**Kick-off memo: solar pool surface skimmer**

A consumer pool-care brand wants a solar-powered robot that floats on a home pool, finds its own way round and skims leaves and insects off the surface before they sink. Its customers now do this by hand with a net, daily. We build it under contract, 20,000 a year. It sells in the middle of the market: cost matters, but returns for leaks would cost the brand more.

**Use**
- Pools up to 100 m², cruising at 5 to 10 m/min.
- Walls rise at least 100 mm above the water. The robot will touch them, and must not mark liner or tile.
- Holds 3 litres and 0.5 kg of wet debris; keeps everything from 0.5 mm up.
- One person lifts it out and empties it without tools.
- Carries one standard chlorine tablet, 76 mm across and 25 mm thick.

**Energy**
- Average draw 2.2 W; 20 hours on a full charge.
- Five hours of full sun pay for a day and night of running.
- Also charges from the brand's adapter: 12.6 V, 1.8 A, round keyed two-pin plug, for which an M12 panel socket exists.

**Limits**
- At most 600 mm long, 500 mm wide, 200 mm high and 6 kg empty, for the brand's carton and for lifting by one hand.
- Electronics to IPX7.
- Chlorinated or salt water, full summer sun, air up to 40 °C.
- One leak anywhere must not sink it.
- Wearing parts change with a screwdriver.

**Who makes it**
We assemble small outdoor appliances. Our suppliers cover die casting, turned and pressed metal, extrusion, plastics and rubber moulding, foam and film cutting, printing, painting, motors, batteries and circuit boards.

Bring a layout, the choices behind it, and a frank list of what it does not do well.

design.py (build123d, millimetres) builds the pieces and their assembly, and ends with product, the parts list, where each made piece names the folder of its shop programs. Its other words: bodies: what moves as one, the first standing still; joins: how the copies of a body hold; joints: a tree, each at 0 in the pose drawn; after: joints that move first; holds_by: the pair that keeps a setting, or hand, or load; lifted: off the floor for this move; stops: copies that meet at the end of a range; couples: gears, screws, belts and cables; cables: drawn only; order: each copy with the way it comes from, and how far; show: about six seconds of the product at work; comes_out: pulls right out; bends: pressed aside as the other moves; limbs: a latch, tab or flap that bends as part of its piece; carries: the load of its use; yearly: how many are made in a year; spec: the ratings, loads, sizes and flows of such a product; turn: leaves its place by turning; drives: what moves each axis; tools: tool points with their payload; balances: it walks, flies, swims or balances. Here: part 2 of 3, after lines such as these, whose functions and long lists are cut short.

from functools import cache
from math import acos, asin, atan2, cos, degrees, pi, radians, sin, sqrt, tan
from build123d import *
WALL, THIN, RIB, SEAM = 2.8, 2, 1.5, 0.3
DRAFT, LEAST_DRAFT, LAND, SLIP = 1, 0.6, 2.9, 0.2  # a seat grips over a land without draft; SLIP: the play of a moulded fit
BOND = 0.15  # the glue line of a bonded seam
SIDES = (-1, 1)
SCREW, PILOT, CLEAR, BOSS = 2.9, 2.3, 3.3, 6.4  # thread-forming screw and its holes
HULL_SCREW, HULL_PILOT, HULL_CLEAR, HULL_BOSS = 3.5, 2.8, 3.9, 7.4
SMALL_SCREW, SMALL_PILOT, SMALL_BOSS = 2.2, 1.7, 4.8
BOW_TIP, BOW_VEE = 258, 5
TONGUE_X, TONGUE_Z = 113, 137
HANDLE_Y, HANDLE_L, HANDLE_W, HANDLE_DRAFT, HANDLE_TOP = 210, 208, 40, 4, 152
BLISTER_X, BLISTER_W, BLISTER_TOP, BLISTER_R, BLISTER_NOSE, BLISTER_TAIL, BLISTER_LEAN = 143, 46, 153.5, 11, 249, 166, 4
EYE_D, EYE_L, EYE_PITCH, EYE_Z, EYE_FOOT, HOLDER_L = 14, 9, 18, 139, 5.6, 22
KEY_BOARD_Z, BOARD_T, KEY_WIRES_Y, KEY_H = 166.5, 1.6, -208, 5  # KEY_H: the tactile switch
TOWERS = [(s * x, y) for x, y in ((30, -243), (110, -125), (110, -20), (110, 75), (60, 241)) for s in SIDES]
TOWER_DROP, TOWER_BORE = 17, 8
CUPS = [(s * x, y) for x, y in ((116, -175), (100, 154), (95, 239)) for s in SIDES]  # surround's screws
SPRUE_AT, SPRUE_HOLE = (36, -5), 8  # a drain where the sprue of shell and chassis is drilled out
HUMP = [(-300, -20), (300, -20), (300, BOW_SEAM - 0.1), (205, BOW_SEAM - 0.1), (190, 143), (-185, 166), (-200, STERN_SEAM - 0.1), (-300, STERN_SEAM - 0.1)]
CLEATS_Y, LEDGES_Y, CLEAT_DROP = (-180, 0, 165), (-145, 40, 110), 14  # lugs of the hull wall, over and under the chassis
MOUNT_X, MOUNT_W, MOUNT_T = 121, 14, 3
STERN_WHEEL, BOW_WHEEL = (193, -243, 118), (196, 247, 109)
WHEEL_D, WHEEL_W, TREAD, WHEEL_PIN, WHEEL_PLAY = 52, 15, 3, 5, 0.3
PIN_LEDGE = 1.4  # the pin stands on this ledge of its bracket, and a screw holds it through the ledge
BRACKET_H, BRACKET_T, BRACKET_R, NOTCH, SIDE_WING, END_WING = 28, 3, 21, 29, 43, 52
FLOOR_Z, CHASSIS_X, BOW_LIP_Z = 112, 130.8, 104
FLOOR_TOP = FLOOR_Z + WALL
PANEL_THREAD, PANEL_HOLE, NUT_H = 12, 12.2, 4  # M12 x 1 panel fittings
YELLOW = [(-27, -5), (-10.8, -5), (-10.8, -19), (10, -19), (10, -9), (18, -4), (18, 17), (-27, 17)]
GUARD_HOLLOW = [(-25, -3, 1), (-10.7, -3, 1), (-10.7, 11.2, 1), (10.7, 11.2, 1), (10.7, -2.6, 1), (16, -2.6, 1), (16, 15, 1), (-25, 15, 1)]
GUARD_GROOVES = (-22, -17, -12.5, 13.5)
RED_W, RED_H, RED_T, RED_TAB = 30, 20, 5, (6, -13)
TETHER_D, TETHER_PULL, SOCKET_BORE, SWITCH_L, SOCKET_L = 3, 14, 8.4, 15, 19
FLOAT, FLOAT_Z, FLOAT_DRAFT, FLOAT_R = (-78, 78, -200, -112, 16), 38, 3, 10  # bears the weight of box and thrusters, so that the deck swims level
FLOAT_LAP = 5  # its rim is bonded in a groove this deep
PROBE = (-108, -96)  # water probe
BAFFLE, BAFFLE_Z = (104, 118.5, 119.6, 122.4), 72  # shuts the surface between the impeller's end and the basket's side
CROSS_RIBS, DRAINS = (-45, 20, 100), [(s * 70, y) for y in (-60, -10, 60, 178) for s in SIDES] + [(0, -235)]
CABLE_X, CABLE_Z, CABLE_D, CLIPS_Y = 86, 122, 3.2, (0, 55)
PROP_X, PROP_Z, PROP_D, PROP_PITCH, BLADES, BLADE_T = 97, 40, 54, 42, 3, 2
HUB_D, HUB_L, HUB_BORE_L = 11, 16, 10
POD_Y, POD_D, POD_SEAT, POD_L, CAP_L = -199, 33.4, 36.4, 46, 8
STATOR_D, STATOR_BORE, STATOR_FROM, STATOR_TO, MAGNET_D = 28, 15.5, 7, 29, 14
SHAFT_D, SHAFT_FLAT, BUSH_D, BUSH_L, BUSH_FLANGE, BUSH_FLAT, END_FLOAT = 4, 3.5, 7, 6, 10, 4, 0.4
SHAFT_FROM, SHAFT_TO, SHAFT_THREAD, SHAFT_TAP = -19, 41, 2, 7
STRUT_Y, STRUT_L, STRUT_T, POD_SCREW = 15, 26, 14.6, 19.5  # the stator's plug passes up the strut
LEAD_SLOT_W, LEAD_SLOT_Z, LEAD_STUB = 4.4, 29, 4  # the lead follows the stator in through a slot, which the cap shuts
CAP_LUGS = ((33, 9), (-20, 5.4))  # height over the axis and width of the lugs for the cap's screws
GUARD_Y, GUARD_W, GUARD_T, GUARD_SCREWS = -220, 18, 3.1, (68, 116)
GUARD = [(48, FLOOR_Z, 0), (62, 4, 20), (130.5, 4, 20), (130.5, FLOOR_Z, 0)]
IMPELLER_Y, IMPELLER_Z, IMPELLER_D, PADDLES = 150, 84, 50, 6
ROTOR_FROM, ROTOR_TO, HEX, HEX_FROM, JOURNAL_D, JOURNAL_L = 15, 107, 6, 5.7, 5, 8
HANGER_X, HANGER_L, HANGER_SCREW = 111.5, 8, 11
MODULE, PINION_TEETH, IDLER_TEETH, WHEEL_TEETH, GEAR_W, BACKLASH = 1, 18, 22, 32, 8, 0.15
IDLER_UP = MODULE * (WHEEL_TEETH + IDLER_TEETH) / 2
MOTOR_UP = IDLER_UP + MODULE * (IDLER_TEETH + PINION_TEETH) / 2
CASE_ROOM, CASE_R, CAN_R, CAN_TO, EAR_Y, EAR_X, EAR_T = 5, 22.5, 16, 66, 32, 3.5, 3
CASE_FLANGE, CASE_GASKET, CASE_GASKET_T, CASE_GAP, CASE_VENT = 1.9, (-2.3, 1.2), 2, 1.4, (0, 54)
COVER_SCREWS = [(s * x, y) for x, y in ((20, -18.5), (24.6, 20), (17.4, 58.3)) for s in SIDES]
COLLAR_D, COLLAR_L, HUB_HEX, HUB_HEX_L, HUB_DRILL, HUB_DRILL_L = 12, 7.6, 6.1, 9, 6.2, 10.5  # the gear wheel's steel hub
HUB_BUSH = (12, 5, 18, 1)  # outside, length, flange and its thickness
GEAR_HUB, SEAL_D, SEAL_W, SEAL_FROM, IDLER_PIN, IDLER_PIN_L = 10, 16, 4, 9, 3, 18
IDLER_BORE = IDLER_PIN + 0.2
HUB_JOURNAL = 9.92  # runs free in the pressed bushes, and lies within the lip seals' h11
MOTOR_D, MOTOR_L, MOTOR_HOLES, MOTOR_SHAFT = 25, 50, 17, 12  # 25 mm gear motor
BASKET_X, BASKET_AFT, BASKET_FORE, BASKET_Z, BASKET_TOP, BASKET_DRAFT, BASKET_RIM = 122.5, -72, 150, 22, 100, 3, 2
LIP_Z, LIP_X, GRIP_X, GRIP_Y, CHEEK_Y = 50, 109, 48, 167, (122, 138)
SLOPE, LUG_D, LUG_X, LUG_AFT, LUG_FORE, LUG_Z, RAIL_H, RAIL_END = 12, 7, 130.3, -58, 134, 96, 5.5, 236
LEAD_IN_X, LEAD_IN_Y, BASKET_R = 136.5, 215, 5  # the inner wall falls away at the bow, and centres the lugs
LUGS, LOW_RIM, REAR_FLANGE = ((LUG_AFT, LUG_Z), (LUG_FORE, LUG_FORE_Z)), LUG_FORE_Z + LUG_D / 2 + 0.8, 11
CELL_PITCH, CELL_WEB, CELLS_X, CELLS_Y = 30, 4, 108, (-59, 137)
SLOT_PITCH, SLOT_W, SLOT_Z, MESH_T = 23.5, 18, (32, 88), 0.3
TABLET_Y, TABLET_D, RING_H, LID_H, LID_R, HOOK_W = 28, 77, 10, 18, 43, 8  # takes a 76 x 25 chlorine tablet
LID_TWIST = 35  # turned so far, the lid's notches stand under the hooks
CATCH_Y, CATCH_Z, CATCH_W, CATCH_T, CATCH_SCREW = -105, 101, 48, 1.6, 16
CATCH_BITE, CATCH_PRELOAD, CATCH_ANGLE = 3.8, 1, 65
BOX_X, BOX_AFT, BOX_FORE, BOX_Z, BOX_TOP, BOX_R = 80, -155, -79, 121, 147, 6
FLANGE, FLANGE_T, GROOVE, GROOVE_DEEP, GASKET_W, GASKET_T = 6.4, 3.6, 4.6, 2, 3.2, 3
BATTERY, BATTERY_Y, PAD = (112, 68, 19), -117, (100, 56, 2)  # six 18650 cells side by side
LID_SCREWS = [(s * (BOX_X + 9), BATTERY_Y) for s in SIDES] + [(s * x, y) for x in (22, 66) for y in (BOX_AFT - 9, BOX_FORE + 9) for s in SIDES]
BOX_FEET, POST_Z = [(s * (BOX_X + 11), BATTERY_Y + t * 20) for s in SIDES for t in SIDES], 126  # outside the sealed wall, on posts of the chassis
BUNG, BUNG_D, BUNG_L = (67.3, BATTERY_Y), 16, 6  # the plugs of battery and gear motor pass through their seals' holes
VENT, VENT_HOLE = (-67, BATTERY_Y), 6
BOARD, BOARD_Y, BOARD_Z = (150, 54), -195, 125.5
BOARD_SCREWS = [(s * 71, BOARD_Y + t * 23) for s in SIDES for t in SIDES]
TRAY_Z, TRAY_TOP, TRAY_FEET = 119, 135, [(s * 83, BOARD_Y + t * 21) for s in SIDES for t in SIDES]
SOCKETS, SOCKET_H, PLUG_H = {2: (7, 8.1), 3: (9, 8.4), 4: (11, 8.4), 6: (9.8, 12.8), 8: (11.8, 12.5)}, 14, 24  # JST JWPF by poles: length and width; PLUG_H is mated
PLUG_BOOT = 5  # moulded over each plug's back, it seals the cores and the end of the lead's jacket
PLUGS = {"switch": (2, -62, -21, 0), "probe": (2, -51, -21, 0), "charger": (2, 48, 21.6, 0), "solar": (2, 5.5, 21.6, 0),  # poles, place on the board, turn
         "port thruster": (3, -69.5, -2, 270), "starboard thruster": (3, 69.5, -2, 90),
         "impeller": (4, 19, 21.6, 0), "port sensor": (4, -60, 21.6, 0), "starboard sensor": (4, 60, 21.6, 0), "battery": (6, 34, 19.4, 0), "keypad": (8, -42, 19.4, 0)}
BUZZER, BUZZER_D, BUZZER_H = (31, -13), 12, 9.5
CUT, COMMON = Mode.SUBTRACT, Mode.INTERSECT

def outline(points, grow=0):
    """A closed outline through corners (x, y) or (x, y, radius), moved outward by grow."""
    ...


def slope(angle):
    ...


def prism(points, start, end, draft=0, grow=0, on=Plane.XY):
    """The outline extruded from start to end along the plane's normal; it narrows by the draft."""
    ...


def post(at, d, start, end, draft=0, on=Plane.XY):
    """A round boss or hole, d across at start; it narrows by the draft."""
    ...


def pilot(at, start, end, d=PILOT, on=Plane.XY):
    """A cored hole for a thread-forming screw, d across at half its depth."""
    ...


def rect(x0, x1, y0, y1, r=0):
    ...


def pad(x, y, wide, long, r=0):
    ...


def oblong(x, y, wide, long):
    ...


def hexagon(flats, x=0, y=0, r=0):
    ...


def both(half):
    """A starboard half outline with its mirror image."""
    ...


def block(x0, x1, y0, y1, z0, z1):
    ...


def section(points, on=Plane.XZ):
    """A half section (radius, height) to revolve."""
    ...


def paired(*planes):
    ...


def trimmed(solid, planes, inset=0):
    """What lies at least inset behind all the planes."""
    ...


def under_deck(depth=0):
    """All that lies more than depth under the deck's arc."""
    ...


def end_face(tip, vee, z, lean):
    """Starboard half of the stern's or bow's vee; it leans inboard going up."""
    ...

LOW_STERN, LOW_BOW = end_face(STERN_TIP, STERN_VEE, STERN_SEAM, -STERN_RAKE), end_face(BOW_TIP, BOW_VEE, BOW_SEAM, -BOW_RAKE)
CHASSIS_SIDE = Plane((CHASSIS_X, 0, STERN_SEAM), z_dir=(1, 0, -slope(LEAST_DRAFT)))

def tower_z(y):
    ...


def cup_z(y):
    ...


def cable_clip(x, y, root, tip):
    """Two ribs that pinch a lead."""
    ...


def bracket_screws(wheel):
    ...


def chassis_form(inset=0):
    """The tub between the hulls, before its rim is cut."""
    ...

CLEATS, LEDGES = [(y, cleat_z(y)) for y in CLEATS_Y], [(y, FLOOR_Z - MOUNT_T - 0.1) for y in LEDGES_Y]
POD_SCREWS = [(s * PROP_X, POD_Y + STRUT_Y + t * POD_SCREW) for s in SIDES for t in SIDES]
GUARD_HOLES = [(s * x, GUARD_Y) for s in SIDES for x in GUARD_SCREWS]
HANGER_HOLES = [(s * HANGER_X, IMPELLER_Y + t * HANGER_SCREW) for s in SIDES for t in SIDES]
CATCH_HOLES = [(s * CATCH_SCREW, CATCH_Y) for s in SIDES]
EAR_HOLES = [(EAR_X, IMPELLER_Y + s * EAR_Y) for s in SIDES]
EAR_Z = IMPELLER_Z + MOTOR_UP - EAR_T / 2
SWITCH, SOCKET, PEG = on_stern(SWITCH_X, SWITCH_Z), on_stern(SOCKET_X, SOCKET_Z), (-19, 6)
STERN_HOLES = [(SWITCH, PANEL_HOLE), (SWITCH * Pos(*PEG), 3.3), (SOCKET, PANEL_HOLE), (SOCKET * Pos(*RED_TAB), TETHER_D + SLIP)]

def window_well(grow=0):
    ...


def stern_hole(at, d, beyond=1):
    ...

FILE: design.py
@cache
def make_chassis():
    low = FLOOR_Z + 1
    with BuildPart() as chassis:
        add(chassis_form() - chassis_form(WALL))
        add(prism(HUMP, -150, 150, on=Plane.YZ) + block(-TONGUE_X + SEAM, TONGUE_X - SEAM, 230, 280, FLOOR_Z, TONGUE_Z - SEAM), mode=COMMON)
        # the bow wall hangs on below the floor, over the intake
        lip = trimmed(block(-150, 150, 230, 280, BOW_LIP_Z, FLOOR_Z), paired(CHASSIS_SIDE, LOW_BOW))
        add(lip - trimmed(block(-160, 160, 220, 280, 90, 120), paired(end_face(BOW_TIP, BOW_VEE, FLOOR_Z, DRAFT)), WALL + 0.4))
        # towers for the top shell, wells of window and handle, ribs and cable clips
        add([post(at, TOWER_BORE + 2 * THIN, tower_z(at[1]), low, -DRAFT) for at in TOWERS])
        add([(window_well(THIN) & under_deck(2 * WALL + 0.5)) - block(-30, 30, -90, 110, 100, low), prism(oblong(0, HANDLE_Y, HANDLE_L, HANDLE_W), low, FLOOR_TOP + 2.5, grow=RIB + 0.5)])
        add([prism(pad(0, y, 2 * CHASSIS_X - 3, RIB + 0.2), low, FLOOR_TOP + 5, DRAFT) for y in CROSS_RIBS])
        add([rib for y in CLIPS_Y for rib in cable_clip(CABLE_X, y, low, CABLE_Z + 3)])
        add([post(at, BOSS, EAR_Z, low, -LEAST_DRAFT) for at in EAR_HOLES] + [post(at, BOSS, POST_Z, low, -LEAST_DRAFT) for at in BOX_FEET + TRAY_FEET])
        add([prism(rect(s * BAFFLE[0], s * BAFFLE[1], *BAFFLE[2:]), low, BAFFLE_Z, LEAST_DRAFT) for s in SIDES])
        # posts and notches for the hulls' cleats, and bosses over their ledges
        add([post((s * MOUNT_X, y), HULL_BOSS, z, low, -LEAST_DRAFT) for y, z in CLEATS + [(y, FLOOR_Z + 13) for y in LEDGES_Y] for s in SIDES])
        add([prism(rect(s * (MOUNT_X + 2.5), s * (CHASSIS_X - 2), y - 0.8, y + 0.8), z - 1, low, -LEAST_DRAFT) for y, z in CLEATS for s in SIDES])
        add([prism(pad(s * CHASSIS_X, y, 9, MOUNT_W + 2 * SLIP), z - SEAM, 180, -DRAFT) for y, z in CLEATS for s in SIDES], mode=CUT)
        add([hole for y, z in CLEATS for s in SIDES for hole in (pilot((s * MOUNT_X, y), z, z - 11, HULL_PILOT), post((s * MOUNT_X, y), 4.4, FLOOR_Z, z - 12.8, LEAST_DRAFT))]
            + [pilot((s * MOUNT_X, y), FLOOR_Z, FLOOR_Z + 11, HULL_PILOT) for y in LEDGES_Y for s in SIDES], mode=CUT)
        add([post(at, TOWER_BORE, tower_z(at[1]) - WALL, FLOOR_Z - 1, -DRAFT) for at in TOWERS] + [window_well()], mode=CUT)
        add([prism(oblong(0, HANDLE_Y, HANDLE_L, HANDLE_W), FLOOR_TOP, FLOOR_TOP + 4, grow=0.3), prism(oblong(0, HANDLE_Y, HANDLE_L, HANDLE_W), FLOOR_Z - 1, FLOOR_TOP, grow=-WALL)], mode=CUT)
        groove = FLOOR_Z - FLOAT_LAP  # two ribs take the float's rim and its glue
        add(prism(rect(*FLOAT), low, groove, FLOAT_DRAFT, -THIN - BOND + 0.05) - prism(rect(*FLOAT), FLOOR_Z, groove - 1, -LEAST_DRAFT, -THIN - BOND - RIB - 0.2))
        add(prism(rect(*FLOAT), low, groove, LEAST_DRAFT, BOND + RIB) - prism(rect(*FLOAT), FLOOR_Z, groove - 1, -LEAST_DRAFT, BOND))
        # ways for gear case, struts and probe; drains; screw holes
        add([prism(pad(0, IMPELLER_Y, 2 * ROTOR_FROM + 1, 2 * EAR_Y - BOSS - 1, 1), FLOOR_Z - 1, FLOOR_TOP + 0.01)] + [post(PROBE, 12 + SEAM, FLOOR_Z - 1, FLOOR_TOP + 1)]
            + [prism(oblong(s * PROP_X, POD_Y + STRUT_Y, STRUT_T, STRUT_L), FLOOR_Z - 1, FLOOR_TOP + 1, grow=0.15) for s in SIDES]
            + [post(at, 5, FLOOR_Z - 1, FLOOR_TOP + 1) for at in DRAINS] + [post(SPRUE_AT, SPRUE_HOLE, FLOOR_Z - 1, FLOOR_TOP + 1)]
            + [post(at, CLEAR, FLOOR_Z - 1, FLOOR_TOP + 2) for at in POD_SCREWS + GUARD_HOLES + HANGER_HOLES + CATCH_HOLES]
            + [post(at, CLEAR, tower_z(at[1]) - WALL - 1, tower_z(at[1]) + 1) for at in TOWERS]
            + [pilot(at, POST_Z, FLOOR_TOP - 0.5) for at in BOX_FEET + TRAY_FEET]
            + [pilot(at, EAR_Z, EAR_Z - 8) for at in EAR_HOLES] + [post(at, 3.4, FLOOR_Z, EAR_Z - 9.8, DRAFT) for at in EAR_HOLES], mode=CUT)
        add([stern_hole(*hole) for hole in STERN_HOLES], mode=CUT)
    return chassis.part


def float_form(inset=0):
    with BuildPart() as form:
        add(prism(rect(*FLOAT), FLOOR_Z, FLOAT_Z + inset, FLOAT_DRAFT, -inset))
        fillet(form.edges().group_by(Axis.Z)[0], FLOAT_R - inset)
    return form.part


def make_stern_float():
    """An air chamber, bonded under the chassis between the thrusters."""
    with BuildPart() as chamber:
        add(float_form())
        add(float_form(THIN), mode=CUT)
    return chamber.part


def make_switch_guard():
    """The yellow guard round the main switch; z stands out of the stern."""
    shape = [(*p, 1.5) for p in YELLOW]
    with BuildPart() as guard:
        add(prism(shape, 0, 7, 2))
        fillet(guard.edges().group_by(Axis.Z)[-1], 0.6)
        add(prism(rect(-8.5, 8.5, -16.5, 9, 1), THIN, 8, -2) + prism(rect(6, 20, -16.5, -5), THIN, 8, -2), mode=CUT)
        add(prism(GUARD_HOLLOW, 0, 5, 2), mode=CUT)
        add([prism(pad(x, 6, 1.2, 17), 6.4, 8, -5) for x in GUARD_GROOVES], mode=CUT)
        add(post(PEG, 3, -WALL, 5.5, -LEAST_DRAFT))  # peg against turning
        Cylinder(PANEL_THREAD / 2 + 0.1, 10, mode=CUT)
    return guard.part


def make_main_switch():
    with BuildPart() as switch:
        add(post((0, 0), PANEL_THREAD, 0, -SWITCH_L))
        add([prism(pad(0, 0, 16, 16, 1), 0, 2), prism(pad(0, 0, 13.5, 13.5, 1.5), 2, 4, 8)])
    return switch.part


def make_panel_nut():
    with BuildPart() as nut:
        with BuildSketch():
            RegularPolygon(8.5, 6, major_radius=False)
            Circle(PANEL_THREAD / 2, mode=CUT)
        extrude(amount=NUT_H)
    return nut.part


def make_charging_socket():
    """For the adapter's round, keyed two-pin plug; no other charger's fits it"""
    r, bore = PANEL_THREAD / 2, SOCKET_BORE / 2
    with BuildPart() as socket:
        revolve(section([(0, -SOCKET_L), (r - 0.5, -SOCKET_L), (r - 0.5, -14), (r, -14), (r, 0), (6.9, 0), (6.9, 1.5), (6.4, 2), (bore + 0.4, 2), (bore, 1.6), (bore, -10), (0, -10)]), Axis.Z)
        add([post((s * 1.8, 0), 1.5, -10, -4.5) for s in SIDES] + [block(-0.7, 0.7, bore - 1, bore + 0.5, -10, -4)])
    return socket.part


def make_charging_cap():
    """Its tab hangs on a stem through the stern wall: the cap is drawn out as far as the barb, and swung aside."""
    (x, y), barb, r, plug = RED_TAB, -WALL - TETHER_PULL, TETHER_D / 2, SOCKET_BORE / 2 + 0.3
    with BuildPart() as cap:
        add(prism(pad(0, 0, RED_W, RED_H, 2), 0, RED_T, 3))
        fillet(cap.edges().group_by(Axis.Z)[-1], 1)
        add(prism(rect(x - 4, x + 4, y - 3, 0, 2), 0, 2))
        add(prism(pad(0, 0, RED_W - 4, RED_H - 4, 2), 0, 2), mode=CUT)
        revolve(section([(plug - 1.8, 2.5), (plug - 1.8, -3.5), (plug - 0.6, -3.5), (plug, -2.6), (plug, 2.5)]), Axis.Z)  # plugs the socket
        add([post(RED_TAB, 2 * r, 1, barb), post(RED_TAB, 2 * r + 1.4, barb, barb - 0.8), post(RED_TAB, 2 * r + 1.4, barb - 0.8, barb - 4, 20)])
    return cap.part


def make_water_probe():
    with BuildPart() as probe:
        revolve(section([(0, -8), (6, -8), (6, 0), (8, 0), (8, 2), (3, 2), (3, 6), (0, 6)]), Axis.Z)
        add([post((s * 3, 0), 2, -8, -36) for s in SIDES])
    return probe.part


# ---------------------------------------------------------------- thrusters
POD_TOP = FLOOR_Z - PROP_Z


def under_boss(at, top):
    """A blind boss that hangs under a mounting face, and its pilot hole."""
    return post(at, BOSS + 0.4, top - 0.5, top - 10.5, 3), pilot(at, top + 1, top - 8.5)


def pod_bore():
    r, seat = STATOR_D / 2 + 0.05, BUSH_D / 2 + 0.06
    return [(0, -1), (r + 0.32, -1), (r, STATOR_TO), (r - 2, STATOR_TO), (r - 2.1, STATOR_TO + 1), (6, POD_SEAT), (seat + 0.4, POD_SEAT), (seat, POD_SEAT + 0.4), (seat, POD_L - 2.5), (0, POD_L - 2.5)]


def bush_key():
    """A lug beside the flat of a bush's flange, on a seat at z = 0."""
    return block(BUSH_FLAT + 0.15, 5.3, -1.4, 1.4, -0.5, RIB - 0.3)


def strut_way(top=POD_TOP + 4):
    return prism(oblong(0, STRUT_Y, STRUT_T, STRUT_L), top, STATOR_D / 2 - 3, LEAST_DRAFT, -THIN)


def cap_lug(z, wide):
    """The outline of a lug that runs out from the pod's wall; y is up."""
    way = 1 if z > 0 else -1
    root, tip = way * (STATOR_D / 2 + 0.3), z + way * wide / 2
    return [(-wide / 2, root), (wide / 2, root), (wide / 2, tip, wide / 2), (-wide / 2, tip, wide / 2)]


def lead_slot(grow=0):
    return prism(oblong(0, (LEAD_SLOT_Z + 8) / 2, LEAD_SLOT_W, LEAD_SLOT_Z - 8), 1, -9, LEAST_DRAFT, grow, Plane.XZ)


@cache
def make_thruster_pod():
    """Motor pod on its hollow strut; y looks ahead, from the pod's open end."""
    bosses = [under_boss((0, STRUT_Y + s * POD_SCREW), POD_TOP) for s in SIDES]
    with BuildPart() as pod:
        revolve(section([(0, 0), (POD_D / 2, 0), (POD_D / 2 - 0.3, STATOR_TO + 0.5, 5), (6.2, POD_SEAT + 4, 3), (5.8, POD_L, 3), (0, POD_L)], Plane.XY), Axis.Y)
        add(prism(oblong(0, STRUT_Y, STRUT_T, STRUT_L), POD_TOP + WALL, STATOR_D / 2, LEAST_DRAFT))
        roof = both([(10, POD_TOP), (10, POD_TOP - WALL + 0.2), (0, POD_TOP - WALL)])
        add(prism(oblong(0, STRUT_Y, 18, 2 * POD_SCREW + 12), POD_TOP - 4, POD_TOP + 1) & prism(roof, 20, -50, on=Plane.XZ))
        add([boss for boss, _ in bosses] + [prism(cap_lug(*lug), 0, -7.5, on=Plane.XZ) for lug in CAP_LUGS])
        revolve(section(pod_bore(), Plane.XY), Axis.Y, mode=CUT)
        add(strut_way(), mode=CUT)
        add(lead_slot(), mode=CUT)
        add([hole for _, hole in bosses] + [pilot((0, z), 0, -6, SMALL_PILOT, Plane.XZ) for z, _ in CAP_LUGS], mode=CUT)
        add(Pos(0, POD_SEAT, 0) * Rot(90, 0, 0) * bush_key())
    return pod.part


def make_pod_cap():
    """Two screws free it, so that the pod can be rinsed and rebushed; its y points down"""
    r, seat = STATOR_D / 2 + 0.25, BUSH_D / 2 + 0.06
    with BuildPart() as cap:
        revolve(section([(seat + 0.06, -CAP_L), (7, -CAP_L, 2), (POD_D / 2, -1.2), (POD_D / 2, 0), (r, 0), (r - 0.05, 2.6), (r - 0.4, 3), (r - 1.8, 3), (r - 2, -1.4), (6.6, -5.4), (5.6, -5.4), (5.5, 0),
                         (seat + 0.4, 0), (seat, -0.4), (seat, -0.4 - LAND)]), Axis.Z)
        add([bush_key(), *[prism(cap_lug(-z, wide), 0, -THIN) for z, wide in CAP_LUGS]])
        add([post((0, -z), SMALL_SCREW + SEAM, 1, -THIN - 1) for z, _ in CAP_LUGS], mode=CUT)
        with PolarLocations(10.5, 4, start_angle=45):
            Cylinder(1, 2 * CAP_L, mode=CUT)  # flood and drain the pod
    return cap.part


def make_bush():
    """Water-lubricated. Its flange takes the thrust, lies captive between seat and rotor, and is keyed by a flat"""
    bore, r, draft = (SHAFT_D + SLIP) / 2, BUSH_D / 2, BUSH_L * slope(LEAST_DRAFT)
    with BuildPart() as bush:
        revolve(section([(bore + draft, -BUSH_L), (r - 0.3, -BUSH_L), (r - draft, -BUSH_L + 0.5), (r, -1), (r, 0), (BUSH_FLANGE / 2, 0), (BUSH_FLANGE / 2, RIB), (bore + 0.3, RIB),
                         (bore, RIB - 0.3), (bore, RIB - LAND)]), Axis.Z)
        add(block(BUSH_FLAT, BUSH_FLANGE, -5, 5, 0, RIB), mode=CUT)
    return bush.part


def make_thruster_stator():
    with BuildPart() as stator:
        with BuildSketch(Plane.XY.offset(STATOR_FROM)):
            Circle(STATOR_D / 2)
            Circle(STATOR_BORE / 2, mode=CUT)
        extrude(amount=STATOR_TO - STATOR_FROM)
        add(post((0, STRUT_Y), CABLE_D + 0.4, STATOR_D / 2 - 1, STATOR_D / 2 + LEAD_STUB, on=Plane.XZ))  # the root of its lead
    return stator.part


def make_thruster_rotor():
    aft, fore, bore = RIB + END_FLOAT, POD_SEAT - RIB - END_FLOAT, SHAFT_D / 2 + 0.015
    with BuildPart() as rotor:
        revolve(section([(bore, aft), (4, aft), (4, STATOR_FROM + 2), (MAGNET_D / 2, STATOR_FROM + 2), (MAGNET_D / 2, STATOR_TO - 2), (4, STATOR_TO - 2), (4, fore), (bore, fore)]), Axis.Z)
    return rotor.part


def make_propeller_shaft():
    with BuildPart() as shaft:
        add(post((0, 0), SHAFT_D, SHAFT_FROM, SHAFT_TO))
        chamfer(shaft.edges().filter_by(GeomType.CIRCLE), 0.3)
        add([block(SHAFT_FLAT - SHAFT_D / 2, SHAFT_D, -SHAFT_D, SHAFT_D, SHAFT_FROM - 1, SHAFT_FROM + HUB_BORE_L + 0.5), post((0, 0), SHAFT_THREAD, SHAFT_FROM, SHAFT_FROM + SHAFT_TAP)], mode=CUT)
    return shaft.part


def d_bore(d, start, end, draft=0):
    """Takes a 4 mm shaft with its flat toward +x."""
    return post((0, 0), d, start, end, draft) & prism(rect(-d, SHAFT_FLAT - SHAFT_D + d / 2, -d, d), start, end, draft)


def helicoid(sweep, below, above, inner=3, outer=PROP_D / 2 + 3):
    """A sector of the propeller's screw surface, thickened along the axis."""
    turns = [radians(sweep) * (k / 8 - 0.5) for k in range(9)]
    rails = [Edge.make_spline([Vector(r * cos(a), r * sin(a), PROP_PITCH * a / (2 * pi) - below) for a in turns]) for r in (inner, outer)]
    return Solid.extrude(Face.make_surface_from_curves(*rails), (0, 0, below + above))


@cache
def make_starboard_propeller():
    """Right-handed; z looks ahead, from the middle of the hub."""
    tip = PROP_D / 2
    shape = [(4, -2.6), (tip - 4, -13, 5), (tip + 1.3, 0, 18), (tip - 4, 13, 5), (4, 2.6)]
    with BuildPart() as propeller:
        revolve(section([(0, -HUB_L / 2), (HUB_D / 2 - 0.15, -HUB_L / 2, 1.5), (HUB_D / 2, 0), (HUB_D / 2 - 0.15, HUB_L / 2, 0.5), (0, HUB_L / 2)]), Axis.Z)
        with PolarLocations(0, BLADES):
            add(helicoid(90, BLADE_T / 2, BLADE_T / 2) & prism(shape, -HUB_L, HUB_L))
        add([d_bore(SHAFT_D + 0.1, HUB_L / 2 - HUB_BORE_L, HUB_L / 2, -LEAST_DRAFT), post((0, 0), 6.5, -HUB_L / 2, HUB_L / 2 - HUB_BORE_L - 3, 3)], mode=CUT)
        Cylinder(SHAFT_THREAD / 2 + 0.1, HUB_L, mode=CUT)
    return propeller.part


def make_port_propeller():
    with BuildPart() as propeller:
        add(make_starboard_propeller())
        mirror(about=Plane.XZ, mode=Mode.REPLACE)
    return propeller.part


@cache
def make_guard():
    """A hoop round the starboard propeller; turned half round, it serves to port."""
    (inner, top, _), *rest = GUARD
    shape = [(inner - 9, top + 1), (inner - 9, top - 3), (inner + 0.4, top - 3, 1.5), *rest[:2], (rest[2][0], top + 1)]
    hole = [(inner, top + 0.1, 4.5), *rest[:2], (rest[2][0], top + 0.1, 4.5)]
    bosses = [under_boss((x, 0), top) for x in GUARD_SCREWS]
    with BuildPart() as guard:
        add([prism(shape, 0, s * GUARD_W / 2, DRAFT, on=Plane.XZ) for s in SIDES])
        add([prism(hole, 0, s * GUARD_W / 2, -DRAFT, -GUARD_T, Plane.XZ) for s in SIDES], mode=CUT)
        add([boss for boss, _ in bosses])
        add([block(0, 150, -20, 20, top, top + 5), *[hole for _, hole in bosses]], mode=CUT)
    return guard.part


# ---------------------------------------------------------------- impeller drive; z runs along the shaft, y is up
def gear_outline(teeth, turn=0):
    """Involute teeth of 20 degrees; turn is in pitches, from a tooth that points up."""
    pitch = MODULE * teeth / 2
    base, tip, root = pitch * cos(radians(20)), pitch + MODULE, pitch - 1.25 * MODULE
    involute = lambda r: tan(acos(min(base / r, 1))) - acos(min(base / r, 1))
    half = lambda r: (pi * MODULE / 2 - BACKLASH) / (2 * pitch) + involute(pitch) - involute(r)
    at = lambda r, a: Vector(r * cos(a), r * sin(a))
    radii = [root] + [max(base, root + 0.4) + (tip - max(base, root + 0.4)) * k / 4 for k in range(5)]
    edges = []
    for k in range(teeth):
        a, step = pi / 2 + (k + turn) * 2 * pi / teeth, 2 * pi / teeth
        rise, fall = [at(r, a - half(r)) for r in radii], [at(r, a + half(r)) for r in radii[::-1]]
        edges += [Edge.make_spline(rise), Edge.make_line(rise[-1], fall[0]), Edge.make_spline(fall), Edge.make_line(fall[-1], at(root, a + step - half(root)))]
    return Face(Wire(edges))


def gear_blank(teeth, turn, hub):
    """Teeth on a rim, a web in the middle and a hub between the case's walls."""
    rim = MODULE * (teeth / 2 - 1.25) - 1.6
    with BuildPart() as gear:
        extrude(gear_outline(teeth, turn), amount=GEAR_W / 2, both=True)
        add([post((0, 0), 2 * rim, s * GEAR_W / 2, s * 1.2, 2) for s in SIDES], mode=CUT)
        add([post((0, 0), hub, 0, s * (CASE_ROOM - SEAM), DRAFT) for s in SIDES])
    return gear.part


def make_pinion():
    with BuildPart() as pinion:
        add(gear_blank(PINION_TEETH, 0.5, 8))
        add(d_bore(SHAFT_D - 0.08, -6, 3), mode=CUT)  # the flat drives it, and the walls keep it on
        add(post((0, 0), SHAFT_D + 0.2, 3, 6), mode=CUT)
    return pinion.part


def make_idler():
    with BuildPart() as idler:
        add(gear_blank(IDLER_TEETH, 0, 7.4))
        Cylinder(IDLER_BORE / 2, 12, mode=CUT)
    return idler.part


def make_gear_wheel():
    with BuildPart() as wheel:
        extrude(gear_outline(WHEEL_TEETH, 0.5), amount=GEAR_W / 2, both=True)
        add([post((0, 0), MODULE * (WHEEL_TEETH - 2.5) - 3.2, s * GEAR_W / 2, s * 1.2, 2) for s in SIDES], mode=CUT)
        add([post((0, 0), COLLAR_D + 4.6, 0, s * (COLLAR_L / 2 - 0.1), DRAFT) for s in SIDES])
        Cylinder(COLLAR_D / 2 - 0.04, 2 * COLLAR_L, mode=CUT)  # pressed onto the hub's knurl
    return wheel.part


def make_gear_hub():
    """Runs in two bushes, and gives both lip seals a ground track; its sockets are blind. The collar's knurl isn't drawn"""
    r, collar, hole, end = HUB_JOURNAL / 2, COLLAR_D / 2, HUB_DRILL / 2, ROTOR_FROM
    half = [(collar, COLLAR_L / 2 - 0.3), (collar - 0.3, COLLAR_L / 2), (r, COLLAR_L / 2), (r, end - 1), (r - 0.4, end), (hole + 0.6, end), (hole, end - 0.6),
            (hole, end - HUB_DRILL_L), (0, end - HUB_DRILL_L - hole * slope(20))]
    with BuildPart() as hub:
        revolve(section(half + [(x, -z) for x, z in half[::-1]]), Axis.Z)
        add([prism(hexagon(HUB_HEX), s * (end - HUB_HEX_L), s * end) for s in SIDES], mode=CUT)
    return hub.part


def make_hub_bush():
    outside, length, flange, thick = HUB_BUSH
    with BuildPart() as bush:
        add([post((0, 0), outside, 0, length), post((0, 0), flange, 0, thick)])
        add(post((0, 0), GEAR_HUB + 0.06, 0, length), mode=CUT)
    return bush.part


def case_outline(grow=0):
    lean, big, small = asin((CASE_R - CAN_R) / MOTOR_UP), CASE_R + grow, CAN_R + grow
    return both([(big * tan(pi / 4 + lean / 2), -big, big), (small * tan(pi / 4 - lean / 2), MOTOR_UP + small, small)])


def case_bearings(way):
    """Bosses for the hub's bush and seal and for the idler's pin, and their bores."""
    bosses = [post((0, 0), SEAL_D + 4.4, way * (CASE_ROOM + 1), way * (SEAL_FROM + SEAL_W + 0.3), DRAFT), post((0, IDLER_UP), 6, way * (CASE_ROOM + 1), way * 11, DRAFT)]
    seats = [((0, 0), SEAL_D - SLIP, SEAL_FROM, 1), ((0, IDLER_UP), IDLER_PIN + 0.1, IDLER_PIN_L / 2 + SLIP, -1)]
    lands = [post(at, d, way * floor, way * (floor + out * LAND)) for at, d, floor, out in seats]
    lead_ins = [post(at, d, way * (floor + out * LAND), way * (floor + out * (LAND + 2)), -5) for at, d, floor, out in seats]
    bush = [post((0, 0), HUB_BUSH[0] - 0.04, way * 4, way * (SEAL_FROM + 1)), post((0, 0), HUB_BUSH[0] + 1.4, way * (CASE_ROOM - 0.3), way * (CASE_ROOM + 0.6), 40)]
    return bosses, [*bush, *lands, *lead_ins]


def case_flange(start, end):
    """Carries the gasket, with a lug for each of the cover's screws."""
    with BuildSketch() as flange:
        add(Face(outline(case_outline(), CASE_FLANGE)))
        with Locations(COVER_SCREWS):
            Circle(BOSS / 2 + 0.3)
    return Solid.extrude(Pos(0, 0, start) * flange.face(), (0, 0, end - start))


@cache
def make_gear_case():
    bosses, bores = case_bearings(1)
    motor, back, rim = (0, MOTOR_UP), CASE_ROOM + WALL, CASE_GAP - CASE_ROOM
    with BuildPart() as case:
        add([prism(case_outline(), rim, back, LEAST_DRAFT), case_flange(rim, rim + WALL)])
        add([post(at, BOSS, -CASE_ROOM, CASE_ROOM - 1, LEAST_DRAFT) for at in COVER_SCREWS])  # the cover stops on these
        add([post(motor, 2 * CAN_R - 0.4, back - 1, CAN_TO, LEAST_DRAFT), *bosses])
        add(prism(pad(0, MOTOR_UP, 2 * EAR_Y + 8, EAR_T), rim, back, LEAST_DRAFT, (EAR_X - rim) * slope(LEAST_DRAFT)))  # ears
        add([prism(case_outline(), -CASE_ROOM, CASE_ROOM, LEAST_DRAFT, -WALL + 0.3), post(motor, MOTOR_D + 2 * SLIP, back, CAN_TO, -LEAST_DRAFT)], mode=CUT)
        add([pilot(at, -CASE_ROOM, CASE_ROOM - 2.5) for at in COVER_SCREWS], mode=CUT)
        add([*bores, post(motor, 7 + SLIP, 4, 9), *[post((s * EAR_Y, EAR_X), CLEAR, -MOTOR_UP - 3, -MOTOR_UP + 3, on=Plane.XZ) for s in SIDES]], mode=CUT)
        for s in SIDES:  # countersunk for the motor's M3 screws
            add([post((s * MOTOR_HOLES / 2, MOTOR_UP), 3.3, 4, 9), post((s * MOTOR_HOLES / 2, MOTOR_UP), 6.72, CASE_ROOM, CASE_ROOM + 1.8, 45)], mode=CUT)
    return case.part


def make_gear_cover():
    bosses, bores = case_bearings(-1)
    with BuildPart() as cover:
        add([case_flange(-CASE_ROOM - WALL, -CASE_ROOM), *bosses])
        add(prism(case_outline(), -CASE_ROOM, CASE_GAP + 1.2 - CASE_ROOM, grow=-WALL + 0.2) - prism(case_outline(), -CASE_ROOM - 1, 0, grow=-WALL - 1.1))  # spigot
        add([*bores, post(CASE_VENT, VENT_HOLE, -CASE_ROOM, -CASE_ROOM - WALL), *[post(at, CLEAR, -CASE_ROOM, -CASE_ROOM - WALL) for at in COVER_SCREWS]], mode=CUT)
    return cover.part


def make_gear_gasket():
    with BuildPart() as gasket:
        extrude(Face(outline(case_outline(CASE_GASKET[1])), [outline(case_outline(CASE_GASKET[0]))]), amount=CASE_GASKET_T, dir=(0, 0, 1))
    return gasket.part


def make_motor_cap():
    """Its spigot is bonded into the motor's can"""
    r, lap = MOTOR_D / 2 + SLIP + (CAN_TO - CASE_ROOM - WALL) * slope(LEAST_DRAFT), 7
    with BuildPart() as cap:
        revolve(section([(BUNG_D / 2 - BUNG_L * slope(3), THIN - BUNG_L), (BUNG_D / 2 + 1.3, THIN - BUNG_L), (BUNG_D / 2 + 1.4, 0), (r - 1.7, 0), (r - 1.6, -lap), (r - 0.5, -lap), (r - 0.18, 0.6 - lap),
                         (r - 0.1, 0), (r + 1.8, 0), (r + 1.8, THIN, 0.8), (BUNG_D / 2, THIN)]), Axis.Z)
    return cap.part


def make_gear_motor():
    with BuildPart() as motor:
        add([post((0, 0), MOTOR_D, 0, MOTOR_L), post((0, 0), 7, 0, -2.5)])
        add([post((0, 0), SHAFT_D + 0.04, -3, 6), *[post((s * MOTOR_HOLES / 2, 0), 3, 0, 5) for s in SIDES]], mode=CUT)
    return motor.part


def make_gear_motor_shaft():
    with BuildPart() as shaft:
        add([d_bore(SHAFT_D, -MOTOR_SHAFT, -4), post((0, 0), SHAFT_D, -4, 6)])
    return shaft.part


def make_lip_seal():
    bore, rim = GEAR_HUB / 2, SEAL_D / 2
    with BuildPart() as seal:
        revolve(section([(rim, 0), (rim, SEAL_W), (rim - 0.9, SEAL_W), (rim - 0.9, 1), (bore + 1.1, 1), (bore + 1.1, 3.4), (bore + 0.4, 3.4), (bore - 0.25, 2.6), (bore + 0.4, 0)]), Axis.Z)
    return seal.part


def make_impeller_shaft():
    """One to each half rotor; it plugs into the gear hub, so that a rotor comes out between the hulls."""
    end, r, corner = ROTOR_TO + JOURNAL_L, JOURNAL_D / 2, HEX / 2 + 1
    with BuildPart() as shaft:
        with BuildSketch(Plane.XY.offset(HEX_FROM)):
            RegularPolygon(HEX / 2, 6, major_radius=False)
        extrude(amount=end - HEX_FROM)
        revolve(section([(0, HEX_FROM), (r, HEX_FROM), (corner, HEX_FROM + corner - r), (corner, ROTOR_TO), (r, ROTOR_TO), (r, end - 0.5), (r - 0.5, end), (0, end)]), Axis.Z, mode=COMMON)
    return shaft.part


@cache
def make_half_rotor():
    half, tip = (ROTOR_TO - ROTOR_FROM) / 2, IMPELLER_D / 2
    with BuildPart() as rotor:
        Cylinder(tip, THIN)
        add([post((0, 0), 12.4, 0, s * half, LEAST_DRAFT) for s in SIDES])
        with PolarLocations(0, PADDLES):
            add([prism(rect(4, tip - 0.1, -1.2, 1.2), s * 0.5, s * half, LEAST_DRAFT) for s in SIDES])
        add([prism(hexagon(HEX + SLIP), -3, 3), *[prism(hexagon(HEX + SLIP), s * 3, s * half, -LEAST_DRAFT) for s in SIDES]], mode=CUT)
    return rotor.part


def make_hanger():
    top = FLOOR_Z - IMPELLER_Z
    web = both([(3.5, -6, 3), (HANGER_SCREW + 1, top - 8), (HANGER_SCREW + 1, top)])
    with BuildPart() as hanger:
        add([prism(web, -1.5, 1.5), *[post((0, 0), 10, 0, s * HANGER_L / 2, DRAFT) for s in SIDES]])
        add([post((s * HANGER_SCREW, 0), BOSS, -top, -top + 10.5, 2, Plane.XZ) for s in SIDES])
        add([pilot((s * HANGER_SCREW, 0), -top, -top + 8.5, on=Plane.XZ) for s in SIDES], mode=CUT)
        add([post((0, 0), JOURNAL_D + SLIP, -LAND / 2, LAND / 2), *[post((0, 0), JOURNAL_D + SLIP, s * LAND / 2, s * HANGER_L, -LEAST_DRAFT) for s in SIDES]], mode=CUT)
    return hanger.part


# ---------------------------------------------------------------- basket
BASKET_PLAN = rect(-BASKET_X, BASKET_X, BASKET_AFT, BASKET_FORE, 12)
BASKET_FLOOR = BASKET_Z + THIN
HOOK_Z = BASKET_FLOOR + RING_H + THIN + SLIP
REAR_WALL = Plane((0, BASKET_AFT + THIN, BASKET_TOP), x_dir=(-1, 0, 0), z_dir=(0, 1, slope(BASKET_DRAFT)))


def basket_form(inset=0):
    with BuildPart() as form:
        add(prism(BASKET_PLAN, BASKET_TOP + 2, BASKET_Z + inset, BASKET_DRAFT, 2 * slope(BASKET_DRAFT) - inset))
        fillet(form.edges().group_by(Axis.Z)[0], BASKET_R - inset)
    return form.part


def basket_grip(inset=0):
    shape = rect(-GRIP_X, GRIP_X, BASKET_FORE - 12, GRIP_Y, 4)
    return prism(shape, BASKET_Z - 1, LIP_Z - inset, LEAST_DRAFT, -inset) if inset else prism(shape, LIP_Z, BASKET_Z, LEAST_DRAFT)


def rear_slots(reach=5):
    low, high = SLOT_Z
    slots = [rect(k * SLOT_PITCH - SLOT_W / 2, k * SLOT_PITCH + SLOT_W / 2, low if k % 2 else low + 8, high if k else low + 30, 6) for k in range(-4, 5)]
    return [prism(slot, -BASKET_AFT - 8, -BASKET_AFT + reach, on=Plane.XZ) for slot in [*slots, oblong(0, high - 10, 11, 11)]]


@cache
def honeycomb():
    cells = [(k * CELL_PITCH * sqrt(3) / 2, TABLET_Y + (j + k % 2 / 2) * CELL_PITCH) for k in range(-4, 5) for j in range(-4, 5)]
    with BuildSketch() as holes:
        add([Face(outline(hexagon(CELL_PITCH - CELL_WEB, x, y, 2))) for x, y in cells])
        add(Face(outline(rect(-CELLS_X, CELLS_X, *CELLS_Y))), mode=COMMON)
        add(Pos(0, TABLET_Y) * Face(Wire.make_circle(LID_R + 5), [Wire.make_circle(TABLET_D / 2 - 2)]), mode=CUT)
    return [cell for cell in holes.faces() if min(tuple(cell.bounding_box().size)[:2]) > 8]


def hook_window(side, top):
    return prism(rect(side * (LID_R - 2.2), side * (LID_R + 0.2), TABLET_Y - HOOK_W / 2 - 0.5, TABLET_Y + HOOK_W / 2 + 0.5), BASKET_Z - 1, top)


@cache
def make_basket():
    rim, seat = rect(-BASKET_X - BASKET_RIM, BASKET_X + BASKET_RIM, BASKET_AFT - REAR_FLANGE, BASKET_FORE + BASKET_RIM, 14), HOOK_Z
    with BuildPart() as basket:
        add([basket_form(), prism(rim, BASKET_TOP - 3, BASKET_TOP)])  # the rim is wide aft, where the catch bears
        add([prism(rect(s * 116, s * (BASKET_X + BASKET_RIM), y - 1.1, y + 1.1), BASKET_TOP - 3, BASKET_Z + 6, LEAST_DRAFT) for s in SIDES for y in range(-40, 100, 33)])  # ribs
        add(basket_form(THIN), mode=CUT)
        # the sides fall to the low lip that the impeller sweeps over
        add(prism([(-90, BASKET_TOP), (CHEEK_Y[0], BASKET_TOP), (CHEEK_Y[1], LOW_RIM), (190, LOW_RIM), (190, 120), (-90, 120)], -140, 140, on=Plane.YZ), mode=CUT)
        add(prism(rect(-LIP_X, LIP_X, 135, 170), LIP_Z, 70, -10), mode=CUT)
        add(basket_grip() - basket_form(THIN))
        add(basket_grip(THIN) - prism(BASKET_PLAN, BASKET_TOP + 2, BASKET_Z - 3, BASKET_DRAFT, 2 * slope(BASKET_DRAFT)), mode=CUT)
        for y, z in LUGS:
            wall = BASKET_X - (BASKET_TOP - z) * slope(BASKET_DRAFT)
            add([post((y, z), LUG_D, s * (LUG_X - 1), s * (wall - 1.4), -LEAST_DRAFT, Plane.YZ) for s in SIDES])
            add([post((y, z), LUG_D, s * (LUG_X - 1), s * LUG_X, 42, Plane.YZ) for s in SIDES])  # lead-in
            add([post((y, z), LUG_D - 3.4, s * LUG_X, s * (wall + 0.2), DRAFT, Plane.YZ) for s in SIDES], mode=CUT)
        add(rear_slots(), mode=CUT)
        add([Solid.extrude(Pos(0, 0, BASKET_Z - 1) * cell, (0, 0, THIN + 1.5)) for cell in honeycomb()], mode=CUT)
        # tablet ring, and two hooks for its lid
        add(post((0, TABLET_Y), TABLET_D + 3.8, BASKET_FLOOR, BASKET_FLOOR + RING_H, DRAFT) - post((0, TABLET_Y), TABLET_D, BASKET_FLOOR, seat, -DRAFT))
        hook = [(LID_R + 0.2, BASKET_FLOOR), (LID_R + 2, BASKET_FLOOR), (LID_R + 1.6, seat + 3), (LID_R + 0.7, seat + 3), (LID_R - 1, seat + 0.5), (LID_R - 1, seat), (LID_R + 0.2, seat)]
        add([prism([(s * x, z) for x, z in hook], -TABLET_Y - HOOK_W / 2, -TABLET_Y + HOOK_W / 2, on=Plane.XZ) for s in SIDES])
        add([hook_window(s, BASKET_FLOOR + 1) for s in SIDES], mode=CUT)
    return basket.part


def make_tablet_lid():
    """Pressed on under the basket's hooks, where two pips on each side keep it; a twist brings its notches under them."""
    r = TABLET_D / 2 + 0.2
    with BuildPart() as lid:
        revolve(section([(r, 0), (r + 1.8, 0), (r + 1.9, -2), (LID_R - 0.8, -2), (LID_R, 0), (LID_R, THIN), (r + 1.6, THIN), (r + 1.2, LID_H, 3), (0, LID_H), (0, LID_H - 1.6), (r - 0.4, LID_H - 1.6, 1.4)]), Axis.Z)
        with PolarLocations(0, 2):
            add([post((LID_R - 0.7, s * (HOOK_W / 2 + 1.4)), 2, 0, THIN) for s in SIDES])
        with PolarLocations(0, 2, start_angle=LID_TWIST):
            add(block(LID_R - 1.4, LID_R + 1, -HOOK_W / 2 - 2, HOOK_W / 2 + 2, -3, THIN + 1), mode=CUT)
        with Locations((0, 0, LID_H)):
            with PolarLocations(30, 12):
                Cylinder(1.2, 6, mode=CUT)  # vents
    return lid.part


FLOOR_MESH, REAR_MESH, MESH_HOLE = rect(-CELLS_X - 4, CELLS_X + 4, CELLS_Y[0] - 3.5, CELLS_Y[1] + 3.5, 8), rect(-107, 107, -72, -8, 3), 2 * LID_R + 5


def make_floor_mesh():
    """450 micron cloth, drawn as a sheet"""
    with BuildPart() as mesh:
        with BuildSketch():
            add(Face(outline(FLOOR_MESH)))
            with Locations((0, TABLET_Y)):
                Circle(MESH_HOLE / 2, mode=CUT)
        extrude(amount=MESH_T)
    return mesh.part


def make_tablet_mesh():
    """Lies under the floor, and shuts the cells below the tablet and the hooks' windows"""
    with BuildPart() as mesh:
        Cylinder(LID_R + 4, MESH_T, align=(Align.CENTER, Align.CENTER, Align.MIN))
    return mesh.part


def make_rear_mesh():
    with BuildPart() as mesh:
        extrude(Face(outline(REAR_MESH)), amount=MESH_T, dir=(0, 0, 1))
    return mesh.part


def catch_line(up=0):
    """The underside of the leaf, or a line up above it. As moulded, its nose lies into the edge of the basket's rear wall by the preload; it lets go at about 16 N."""
    edge, run = BASKET_AFT + THIN, lambda z: (BASKET_TOP - CATCH_PRELOAD - z) / slope(CATCH_ANGLE)
    low = BASKET_TOP - CATCH_BITE
    spots = [Vector(CATCH_Y - 5, CATCH_Z), Vector(edge + run(CATCH_Z), CATCH_Z), Vector(edge + run(low), low), Vector(edge + 14, CATCH_Z + 2)]
    normals = [Vector(a.Y - b.Y, b.X - a.X).normalized() for a, b in zip(spots, spots[1:])]
    return [tuple(p + (m + n) * (up / (1 + m.dot(n))))[:2] for p, m, n in zip(spots, normals[:1] + normals, normals + normals[-1:])]

def make_basket_catch():
    with BuildPart() as catch:
        add(prism(catch_line() + catch_line(CATCH_T)[::-1], -CATCH_W / 2, CATCH_W / 2, on=Plane.YZ))
        add([post(at, BOSS, FLOOR_Z, CATCH_Z + 1, -DRAFT) for at in CATCH_HOLES] + [prism(pad(0, CATCH_Y, 2 * CATCH_SCREW, RIB + 0.3), CATCH_Z + 1, FLOOR_Z - 1, LEAST_DRAFT)])
        add([pilot(at, FLOOR_Z, CATCH_Z + RIB) for at in CATCH_HOLES], mode=CUT)
    return catch.part


# ---------------------------------------------------------------- battery box and electronics box
BOX_PLAN = rect(-BOX_X, BOX_X, BOX_AFT, BOX_FORE, BOX_R)
PAD_SQUEEZE = 0.6
BATTERY_Z = BOX_Z + THIN + PAD[2] - PAD_SQUEEZE


def box_flange():
    with BuildSketch() as flange:
        add(Face(outline(BOX_PLAN, FLANGE)))
        with Locations(LID_SCREWS):
            RectangleRounded(9.2, 9.2, 2.8)
    return flange.face()


@cache
def make_battery_box():
    floor, under = BOX_Z + THIN, BOX_TOP - FLANGE_T
    with BuildPart() as box:
        add(prism(BOX_PLAN, BOX_TOP, BOX_Z, DRAFT))
        extrude(Pos(0, 0, BOX_TOP - 3) * box_flange(), amount=3, dir=(0, 0, 1))
        add([prism(BOX_PLAN, BOX_TOP - 3, under, grow=FLANGE - 1), *[post(at, BOSS + 0.3, BOX_TOP - 1, BOX_TOP - 10.5, DRAFT) for at in LID_SCREWS]])
        add([post(at, 11.4, BOX_TOP, POST_Z, DRAFT) for at in BOX_FEET])  # cups for the screws that hold it down
        add([prism(BOX_PLAN, BOX_TOP, floor, DRAFT, -THIN), prism(BOX_PLAN, BOX_TOP - GROOVE_DEEP, BOX_TOP, grow=GROOVE) - prism(BOX_PLAN, under, BOX_TOP + 1)], mode=CUT)
        # fence round the battery
        add([prism(rect(x - 0.9, x + 0.9, BATTERY_Y + s * (BATTERY[1] / 2 + 0.3), BATTERY_Y + s * (BOX_FORE - 1 - BATTERY_Y)), floor - 1, floor + 14, DRAFT) for x in (-35, 0, 35) for s in SIDES]
            + [prism(pad(s * (BATTERY[0] / 2 + 1.2), BATTERY_Y + t * 20, RIB + 0.3, 16), floor - 1, floor + 10, DRAFT) for s in SIDES for t in SIDES])
        add([pilot(at, BOX_TOP, BOX_TOP - 8.5) for at in LID_SCREWS] + [post(at, 7.8, BOX_TOP, POST_Z + THIN, DRAFT) for at in BOX_FEET]
            + [post(at, CLEAR, POST_Z, POST_Z + THIN) for at in BOX_FEET], mode=CUT)
    return box.part


@cache
def make_box_lid():
    top = BOX_TOP + WALL
    with BuildPart() as lid:
        extrude(Pos(0, 0, BOX_TOP) * box_flange(), amount=WALL, dir=(0, 0, 1))
        add(prism(BOX_PLAN, BOX_TOP, BOX_TOP - 2, grow=-THIN - 0.3) - prism(BOX_PLAN, BOX_TOP + 1, BOX_TOP - 3, grow=-THIN - 0.3 - RIB))  # spigot
        add([prism(pad(x, BATTERY_Y, RIB, PAD[1]), BOX_TOP, BATTERY_Z + BATTERY[2] + PAD[2] - PAD_SQUEEZE) for x in (-40, -20, 0, 20, 40)])  # press the battery's pad
        add(post(BUNG, BUNG_D + 3.4, BOX_TOP, top - BUNG_L, DRAFT))
        add([post(BUNG, BUNG_D, top, top - BUNG_L - 1, 3), post(VENT, VENT_HOLE, BOX_TOP - 1, top)] + [post(at, CLEAR, BOX_TOP - 1, top) for at in LID_SCREWS], mode=CUT)
    return lid.part


TRAY_PLAN, BOARD_TOP = pad(0, BOARD_Y, BOARD[0] + 5.4, BOARD[1] + 5.4, 5.5), BOARD_Z + BOARD_T


@cache
def make_box():
    floor = TRAY_Z + THIN
    with BuildPart() as tray:
        add([prism(TRAY_PLAN, POST_Z + THIN / 2, end, DRAFT) for end in (TRAY_TOP, TRAY_Z)])
        add([prism(pad(x - (3 if x > 0 else -3), y, 15, 9, 2.5), POST_Z, POST_Z + THIN) for x, y in TRAY_FEET])
        add([prism(TRAY_PLAN, TRAY_TOP, floor, DRAFT, -THIN), *[post(at, CLEAR, POST_Z, POST_Z + THIN) for at in TRAY_FEET]], mode=CUT)
        add([post(at, SMALL_BOSS, BOARD_Z, floor - 1, -DRAFT) for at in BOARD_SCREWS])
        add([pilot(at, BOARD_Z, TRAY_Z + 0.9, SMALL_PILOT) for at in BOARD_SCREWS], mode=CUT)
    return tray.part


def on_board(name):
    _, x, y, turn = PLUGS[name]
    return Pos(x, BOARD_Y + y, BOARD_TOP) * Rot(0, 0, turn)


def shroud(poles, grow=0):
    """The outline of a socket; its latch lies on the +y side."""
    long, wide = SOCKETS[poles]
    return rect(-long / 2 - grow, long / 2 + grow, -wide / 2 - grow, wide / 2 - 1.8 + grow, 2 + grow)


def make_socket(poles):
    latch = SOCKETS[poles][1] / 2 - 1.8
    with BuildPart() as socket:
        add([prism(shroud(poles), 0, SOCKET_H), prism([(latch - 0.5, 11), (latch + 0.6, 11), (latch + 0.6, 11.6), (latch - 0.5, 13.6)], -1.2, 1.2, on=Plane.YZ)])
        add(prism(shroud(poles, -0.8), 4, SOCKET_H), mode=CUT)
    return socket.part


def make_plug(poles):
    edge = SOCKETS[poles][1] / 2
    arm = [(edge - 2.2, PLUG_H - 2), (edge, PLUG_H - 2), (edge, 9), (edge - 1, 9), (edge - 1.7, 10.3), (edge - 1.7, 10.9), (edge - 1, 10.9), (edge - 1, PLUG_H - 4), (edge - 2.2, PLUG_H - 4)]
    with BuildPart() as plug:
        add([prism(shroud(poles, -0.85), 4.3, SOCKET_H), prism(shroud(poles, -0.2), SOCKET_H, PLUG_H), prism(arm, -1.5, 1.5, on=Plane.YZ)])
        add(prism(shroud(poles, -0.2), PLUG_H, PLUG_H + PLUG_BOOT, 3))
    return plug.part


def make_buzzer():
    with BuildPart() as buzzer:
        add(post((0, 0), BUZZER_D, 0, BUZZER_H))
        add(post((0, 0), BUZZER_D - 4, BUZZER_H - 0.5, BUZZER_H), mode=CUT)  # its sealed diaphragm
    return buzzer.part


def make_board_potting():
    """Resin fills the tray, under and over the board; only its top layer is drawn"""
    with BuildPart() as resin:
        add(prism(TRAY_PLAN, TRAY_TOP, BOARD_TOP + 6, DRAFT, -THIN - 0.02))
        add([on_board(name) * prism(shroud(plug[0], 0.02), 0, SOCKET_H) for name, plug in PLUGS.items()], mode=CUT)
        add(post((BUZZER[0], BOARD_Y + BUZZER[1]), BUZZER_D + 0.04, BOARD_TOP, TRAY_TOP), mode=CUT)
    return resin.part


GASKET = [(GROOVE + s * GASKET_W) / 2 for s in SIDES]


def make_gasket():
    with BuildPart() as gasket:
        extrude(Face(outline(BOX_PLAN, GASKET[1]), [outline(BOX_PLAN, GASKET[0])]), amount=GASKET_T, dir=(0, 0, 1))
    return gasket.part


def make_cable_seal():
    """A tapered bung that slides along a lead into the box lid or the motor cap; its ring catches under the socket."""
    r, grip = BUNG_D / 2 + 0.85, CABLE_D / 2 - 0.2
    neck = r - BUNG_L * slope(3)
    with BuildPart() as bung:
        revolve(section([(grip, -BUNG_L - 2), (neck - 0.9, -BUNG_L - 2), (neck + 0.3, -BUNG_L - 0.6), (neck + 0.3, -BUNG_L - SLIP), (neck, -BUNG_L - SLIP), (r, 0), (r + 1, 0), (r + 1, 1.5), (grip, 1.5)]), Axis.Z)
    return bung.part


def make_vent():
    with BuildPart() as membrane:
        Cylinder(VENT_HOLE / 2 + 3, 0.3, align=(Align.CENTER, Align.CENTER, Align.MIN))
    return membrane.part


def make_battery():
    with BuildPart() as pack:
        with BuildSketch(Plane.XZ):
            with Locations((0, BATTERY[2] / 2)):
                RectangleRounded(BATTERY[0], BATTERY[2], 8)
        extrude(amount=BATTERY[1] / 2, both=True)
    return pack.part


def make_battery_pad():
    with BuildPart() as foam:
        with BuildSketch():
            RectangleRounded(*PAD[:2], 3)
        extrude(amount=PAD[2])
    return foam.part


def make_main_board():
    with BuildPart() as board:
        with BuildSketch():
            RectangleRounded(*BOARD, 3)
            with Locations([(x, y - BOARD_Y) for x, y in BOARD_SCREWS]):
                Circle(1.35, mode=CUT)
        extrude(amount=BOARD_T)
    return board.part


# ---------------------------------------------------------------- standard parts
def pan_screw(d, length, head, high, point=True):
    tip = [(0.1 * d, -length), (d / 2, 0.8 * d - length)] if point else [(d / 2, -length)]
    with BuildPart() as screw:
        revolve(section([(0, -length), *tip, (d / 2, 0), (head / 2, 0), (head / 2, 0.58 * high), (0.33 * head, high), (0, high)]), Axis.Z)
        add([block(-a, a, -b, b, 0.35 * high, high) for a, b in ((0.26 * head, 0.06 * head), (0.06 * head, 0.26 * head))], mode=CUT)
    return screw.part


def make_screw():
    return pan_screw(SCREW, 9.5, 5.5, 2.4)


def make_shell_screw():
    return pan_screw(SCREW, 13, 5.5, 2.4)


def make_hull_screw():
    return pan_screw(HULL_SCREW, 13, 6.6, 2.9)


def make_board_screw():
    return pan_screw(SMALL_SCREW, 6.5, 4.2, 1.8)


def make_propeller_screw():
    return pan_screw(SHAFT_THREAD, 8, 4, 1.6, point=False)


def make_motor_screw():
    with BuildPart() as screw:
        revolve(section([(0, -6), (1.5, -6), (1.5, -1.86), (3.36, 0), (0, 0)]), Axis.Z)
        add(prism(hexagon(2), -1.2, 0), mode=CUT)
    return screw.part


def dowel(d, length):
    with BuildPart() as pin:
        Cylinder(d / 2, length, align=(Align.CENTER, Align.CENTER, Align.MIN))
        chamfer(pin.edges().filter_by(GeomType.CIRCLE), 0.3)
    return pin.part


def make_wheel_pin():
    """Tapped at the end that stands on the bracket's ledge; a slot in the other end keeps it from turning with its screw"""
    length = BRACKET_H - PIN_LEDGE
    with BuildPart() as pin:
        add(dowel(WHEEL_PIN, length))
        add([post((0, 0), SHAFT_THREAD, 0, SHAFT_TAP), block(-0.5, 0.5, -WHEEL_PIN, WHEEL_PIN, length - 1.2, length + 1)], mode=CUT)
    return pin.part


def make_idler_pin():
    return dowel(IDLER_PIN, IDLER_PIN_L)


# ---------------------------------------------------------------- places
HOME, DOWN, AHEAD = Location(), Rot(180, 0, 0), Rot(-90, 0, 0)
PODS = [Pos(s * PROP_X, POD_Y, PROP_Z) for s in SIDES]
SPINDLES = [pod * AHEAD * Rot(0, 0, turn) for pod, turn in zip(PODS, (-45, -75))]
HUB_AT = SHAFT_FROM + HUB_BORE_L - HUB_L / 2
DRIVE = Plane((0, IMPELLER_Y, IMPELLER_Z), x_dir=(0, 1, 0), z_dir=(1, 0, 0)).location
MOTOR = DRIVE * Pos(0, MOTOR_UP, CASE_ROOM + WALL)
WHEELS = [(s * x, y, z) for x, y, z in (STERN_WHEEL, BOW_WHEEL) for s in SIDES]
PINS = [Pos(*at) * turn * Pos(0, 0, PIN_LEDGE - BRACKET_H / 2) for at, turn in zip(WHEELS, (DOWN, HOME, HOME, DOWN))]  # two brackets are turned over, and their pins with them
EYES = [Plane((s * BLISTER_X, BLISTER_NOSE, EYE_Z), x_dir=(-1, 0, 0), z_dir=(0, 1, 0)).location for s in SIDES]
LID_TOP = BOX_TOP + WALL
BY_POLES = {poles: [name for name, plug in PLUGS.items() if plug[0] == poles] for poles in SOCKETS}
SCREWS = {  # every 2.9 x 9.5 screw, by what it holds
    "gear cover": [DRIVE * Pos(*at, -CASE_ROOM - WALL) * DOWN for at in COVER_SCREWS],
    "gear case": [Pos(*at, EAR_Z + EAR_T) for at in EAR_HOLES],
    "hangers": [Pos(*at, FLOOR_TOP) for at in HANGER_HOLES],
    "catch": [Pos(*at, FLOOR_TOP) for at in CATCH_HOLES],
    "pods": [Pos(*at, FLOOR_TOP) for at in POD_SCREWS],
    "guards": [Pos(*at, FLOOR_TOP) for at in GUARD_HOLES],
    **{f"brackets {s}": [Pos(s * (wheel[0] - NOTCH + WALL), *at) * Rot(0, s * 90, 0) for wheel in (STERN_WHEEL, BOW_WHEEL) for at in bracket_screws(wheel)] for s in SIDES},
    "tray": [Pos(*at, POST_Z + THIN) for at in TRAY_FEET],
    "box": [Pos(*at, POST_Z + THIN) for at in BOX_FEET],
    "lid": [Pos(*at, LID_TOP) for at in LID_SCREWS],
    "surround": [Pos(*at, cup_z(at[1]) - THIN) * DOWN for at in CUPS],
}
